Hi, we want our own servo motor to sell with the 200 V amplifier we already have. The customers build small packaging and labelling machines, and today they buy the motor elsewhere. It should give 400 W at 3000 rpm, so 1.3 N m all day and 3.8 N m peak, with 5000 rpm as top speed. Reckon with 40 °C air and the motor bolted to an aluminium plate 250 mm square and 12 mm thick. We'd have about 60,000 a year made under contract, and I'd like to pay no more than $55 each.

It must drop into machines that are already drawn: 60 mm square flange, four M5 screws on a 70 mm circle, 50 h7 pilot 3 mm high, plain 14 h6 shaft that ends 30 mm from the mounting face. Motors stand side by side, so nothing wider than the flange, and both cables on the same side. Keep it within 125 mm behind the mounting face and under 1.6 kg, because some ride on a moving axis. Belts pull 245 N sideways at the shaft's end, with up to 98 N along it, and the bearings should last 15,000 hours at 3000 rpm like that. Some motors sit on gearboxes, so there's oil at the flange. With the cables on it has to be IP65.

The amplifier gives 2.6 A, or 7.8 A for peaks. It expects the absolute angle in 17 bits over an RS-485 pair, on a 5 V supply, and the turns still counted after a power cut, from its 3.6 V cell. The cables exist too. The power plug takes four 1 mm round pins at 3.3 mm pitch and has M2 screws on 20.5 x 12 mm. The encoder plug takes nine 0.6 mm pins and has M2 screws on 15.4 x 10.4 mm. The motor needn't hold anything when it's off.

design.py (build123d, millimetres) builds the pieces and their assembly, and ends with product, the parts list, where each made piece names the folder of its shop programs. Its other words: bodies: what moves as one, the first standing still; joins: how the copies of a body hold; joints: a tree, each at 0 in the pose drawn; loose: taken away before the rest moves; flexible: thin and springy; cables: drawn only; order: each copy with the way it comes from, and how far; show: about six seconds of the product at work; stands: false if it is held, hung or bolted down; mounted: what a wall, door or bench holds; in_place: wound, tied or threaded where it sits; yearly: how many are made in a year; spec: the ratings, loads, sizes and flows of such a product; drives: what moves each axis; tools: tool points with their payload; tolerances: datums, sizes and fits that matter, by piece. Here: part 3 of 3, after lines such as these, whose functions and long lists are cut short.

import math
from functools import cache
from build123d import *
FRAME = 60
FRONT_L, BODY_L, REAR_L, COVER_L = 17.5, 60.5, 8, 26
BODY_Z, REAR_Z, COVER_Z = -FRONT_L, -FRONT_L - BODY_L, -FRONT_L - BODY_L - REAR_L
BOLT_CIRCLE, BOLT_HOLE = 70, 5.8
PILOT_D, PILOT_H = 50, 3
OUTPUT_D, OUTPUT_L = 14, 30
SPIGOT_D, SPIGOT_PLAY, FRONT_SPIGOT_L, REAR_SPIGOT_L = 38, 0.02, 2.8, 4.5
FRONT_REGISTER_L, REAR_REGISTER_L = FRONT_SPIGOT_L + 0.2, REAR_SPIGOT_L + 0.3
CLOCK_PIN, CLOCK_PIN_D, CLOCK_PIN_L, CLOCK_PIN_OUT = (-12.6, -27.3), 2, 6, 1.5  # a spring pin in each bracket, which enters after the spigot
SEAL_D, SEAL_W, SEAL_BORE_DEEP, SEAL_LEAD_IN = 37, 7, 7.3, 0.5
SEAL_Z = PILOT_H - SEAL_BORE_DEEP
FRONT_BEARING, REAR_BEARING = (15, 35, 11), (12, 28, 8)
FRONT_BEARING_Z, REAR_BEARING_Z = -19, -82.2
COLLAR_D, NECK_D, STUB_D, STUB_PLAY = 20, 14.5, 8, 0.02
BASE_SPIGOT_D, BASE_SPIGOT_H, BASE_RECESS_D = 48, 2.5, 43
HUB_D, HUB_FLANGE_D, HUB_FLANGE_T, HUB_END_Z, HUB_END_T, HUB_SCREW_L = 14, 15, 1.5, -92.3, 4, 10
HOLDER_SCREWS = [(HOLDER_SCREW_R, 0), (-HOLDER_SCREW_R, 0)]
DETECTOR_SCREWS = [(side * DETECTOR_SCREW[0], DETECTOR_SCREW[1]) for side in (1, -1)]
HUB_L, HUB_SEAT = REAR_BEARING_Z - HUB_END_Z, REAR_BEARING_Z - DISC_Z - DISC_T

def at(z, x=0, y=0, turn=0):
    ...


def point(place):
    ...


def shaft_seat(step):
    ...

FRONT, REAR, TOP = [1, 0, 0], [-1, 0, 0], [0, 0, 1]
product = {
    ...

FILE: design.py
    "tolerances": {
        "Front bracket": {"general": "ISO 2768-mK", "datums": [[FRAME / 2 - 1, 0, BODY_Z], [0, SPIGOT_D / 2, BODY_Z - FRONT_SPIGOT_L / 2]], "features": [
            {"at": [0, SPIGOT_D / 2, BODY_Z - FRONT_SPIGOT_L / 2], "size": "h6"},
            {"at": [0, FRONT_BEARING[1] / 2, FRONT_BEARING_Z + 2], "size": "H7", "position": 0.02, "ra": 0.8},
            {"at": [0, PILOT_D / 2, PILOT_H / 2], "size": "h7", "position": 0.04}, {"at": [0, SEAL_D / 2, SEAL_Z / 2], "size": "H8", "position": 0.04},
            {"at": [0, PILOT_D / 2 + 2, 0], "place": 0.03}, {"at": [*CLOCK_PIN, BODY_Z + 1], "size": "H12", "position": 0.1}]},
        "Rear bracket": {"general": "ISO 2768-mK", "datums": [[FRAME / 2 - 1, 0, 0], [0, SPIGOT_D / 2, REAR_SPIGOT_L / 2]], "features": [
            {"at": [0, SPIGOT_D / 2, REAR_SPIGOT_L / 2], "size": "h6"},
            {"at": [0, REAR_BEARING[1] / 2, 0], "size": "H7", "position": 0.02, "ra": 0.8},
            {"at": [0, -REAR_BEARING[1] / 2 + 1, REAR_BEARING_Z - REAR_Z], "place": 0.03},
            {"at": [0, BASE_SPIGOT_D / 2, -REAR_L - BASE_SPIGOT_H / 2], "size": "h8", "position": 0.05}, {"at": [*CLOCK_PIN, -1], "size": "H12", "position": 0.1},
            *[{"at": [x, y, 1 - REAR_L], "position": 0.1} for x, y in HOLDER_SCREWS + DETECTOR_SCREWS]]},
        "Stator body": {"datums": [[FRAME / 2 - 1, 0, 0], [0, SPIGOT_D / 2, -FRONT_REGISTER_L / 2]], "features": [
            {"at": [0, SPIGOT_D / 2, -FRONT_REGISTER_L / 2], "size": "H7"}, {"at": [0, SPIGOT_D / 2, REAR_REGISTER_L / 2 - BODY_L], "size": "H7", "position": 0.04}]},
        "Shaft": {"general": "ISO 2768-fH", "datums": [[0, (FRONT_BEARING[0] + COLLAR_D) / 4, FRONT_BEARING_Z], shaft_seat(2)], "features": [
            {"at": shaft_seat(0), "size": "h6", "position": 0.02, "ra": 0.8}, {"at": shaft_seat(1), "size": "h8", "position": 0.02, "ra": 0.4},
            {"at": shaft_seat(2), "size": "js5", "ra": 0.4}, {"at": shaft_seat(4), "size": "js8", "position": 0.03},
            {"at": shaft_seat(6), "size": "js5", "position": 0.01, "ra": 0.4}, {"at": shaft_seat(7), "size": "h6", "position": 0.01}]},
        "Encoder hub": {"general": "ISO 2768-fH", "datums": [[0, HUB_D / 2 - 1, 0], [0, STUB_D / 2, -HUB_SEAT / 2]], "features": [
            {"at": [0, STUB_D / 2, -HUB_SEAT / 2], "size": "H7"}, {"at": [0, HUB_FLANGE_D / 2 - 1, -HUB_SEAT], "place": 0.03}]},
    },
    "spec": {
        "grams": 1400, "size": [OUTPUT_L - COVER_Z + COVER_L, FRAME, None], "volts": 200, "watts": 400, "rpm": 3000, "ip": 65, "ambient": 40,  # IP65 with both plugs screwed on
        "mates": [["Front bracket-1", f"PCD {BOLT_CIRCLE}"]],
        "loads": [{"on": "Shaft-1", "newtons": 245, "way": [0, 0, -1], "at": point(at(OUTPUT_L))}, {"on": "Shaft-1", "newtons": 98, "way": REAR, "at": point(at(OUTPUT_L))},
                  {"joint": "shaft", "newton_metres": 3.8}],
    },
}
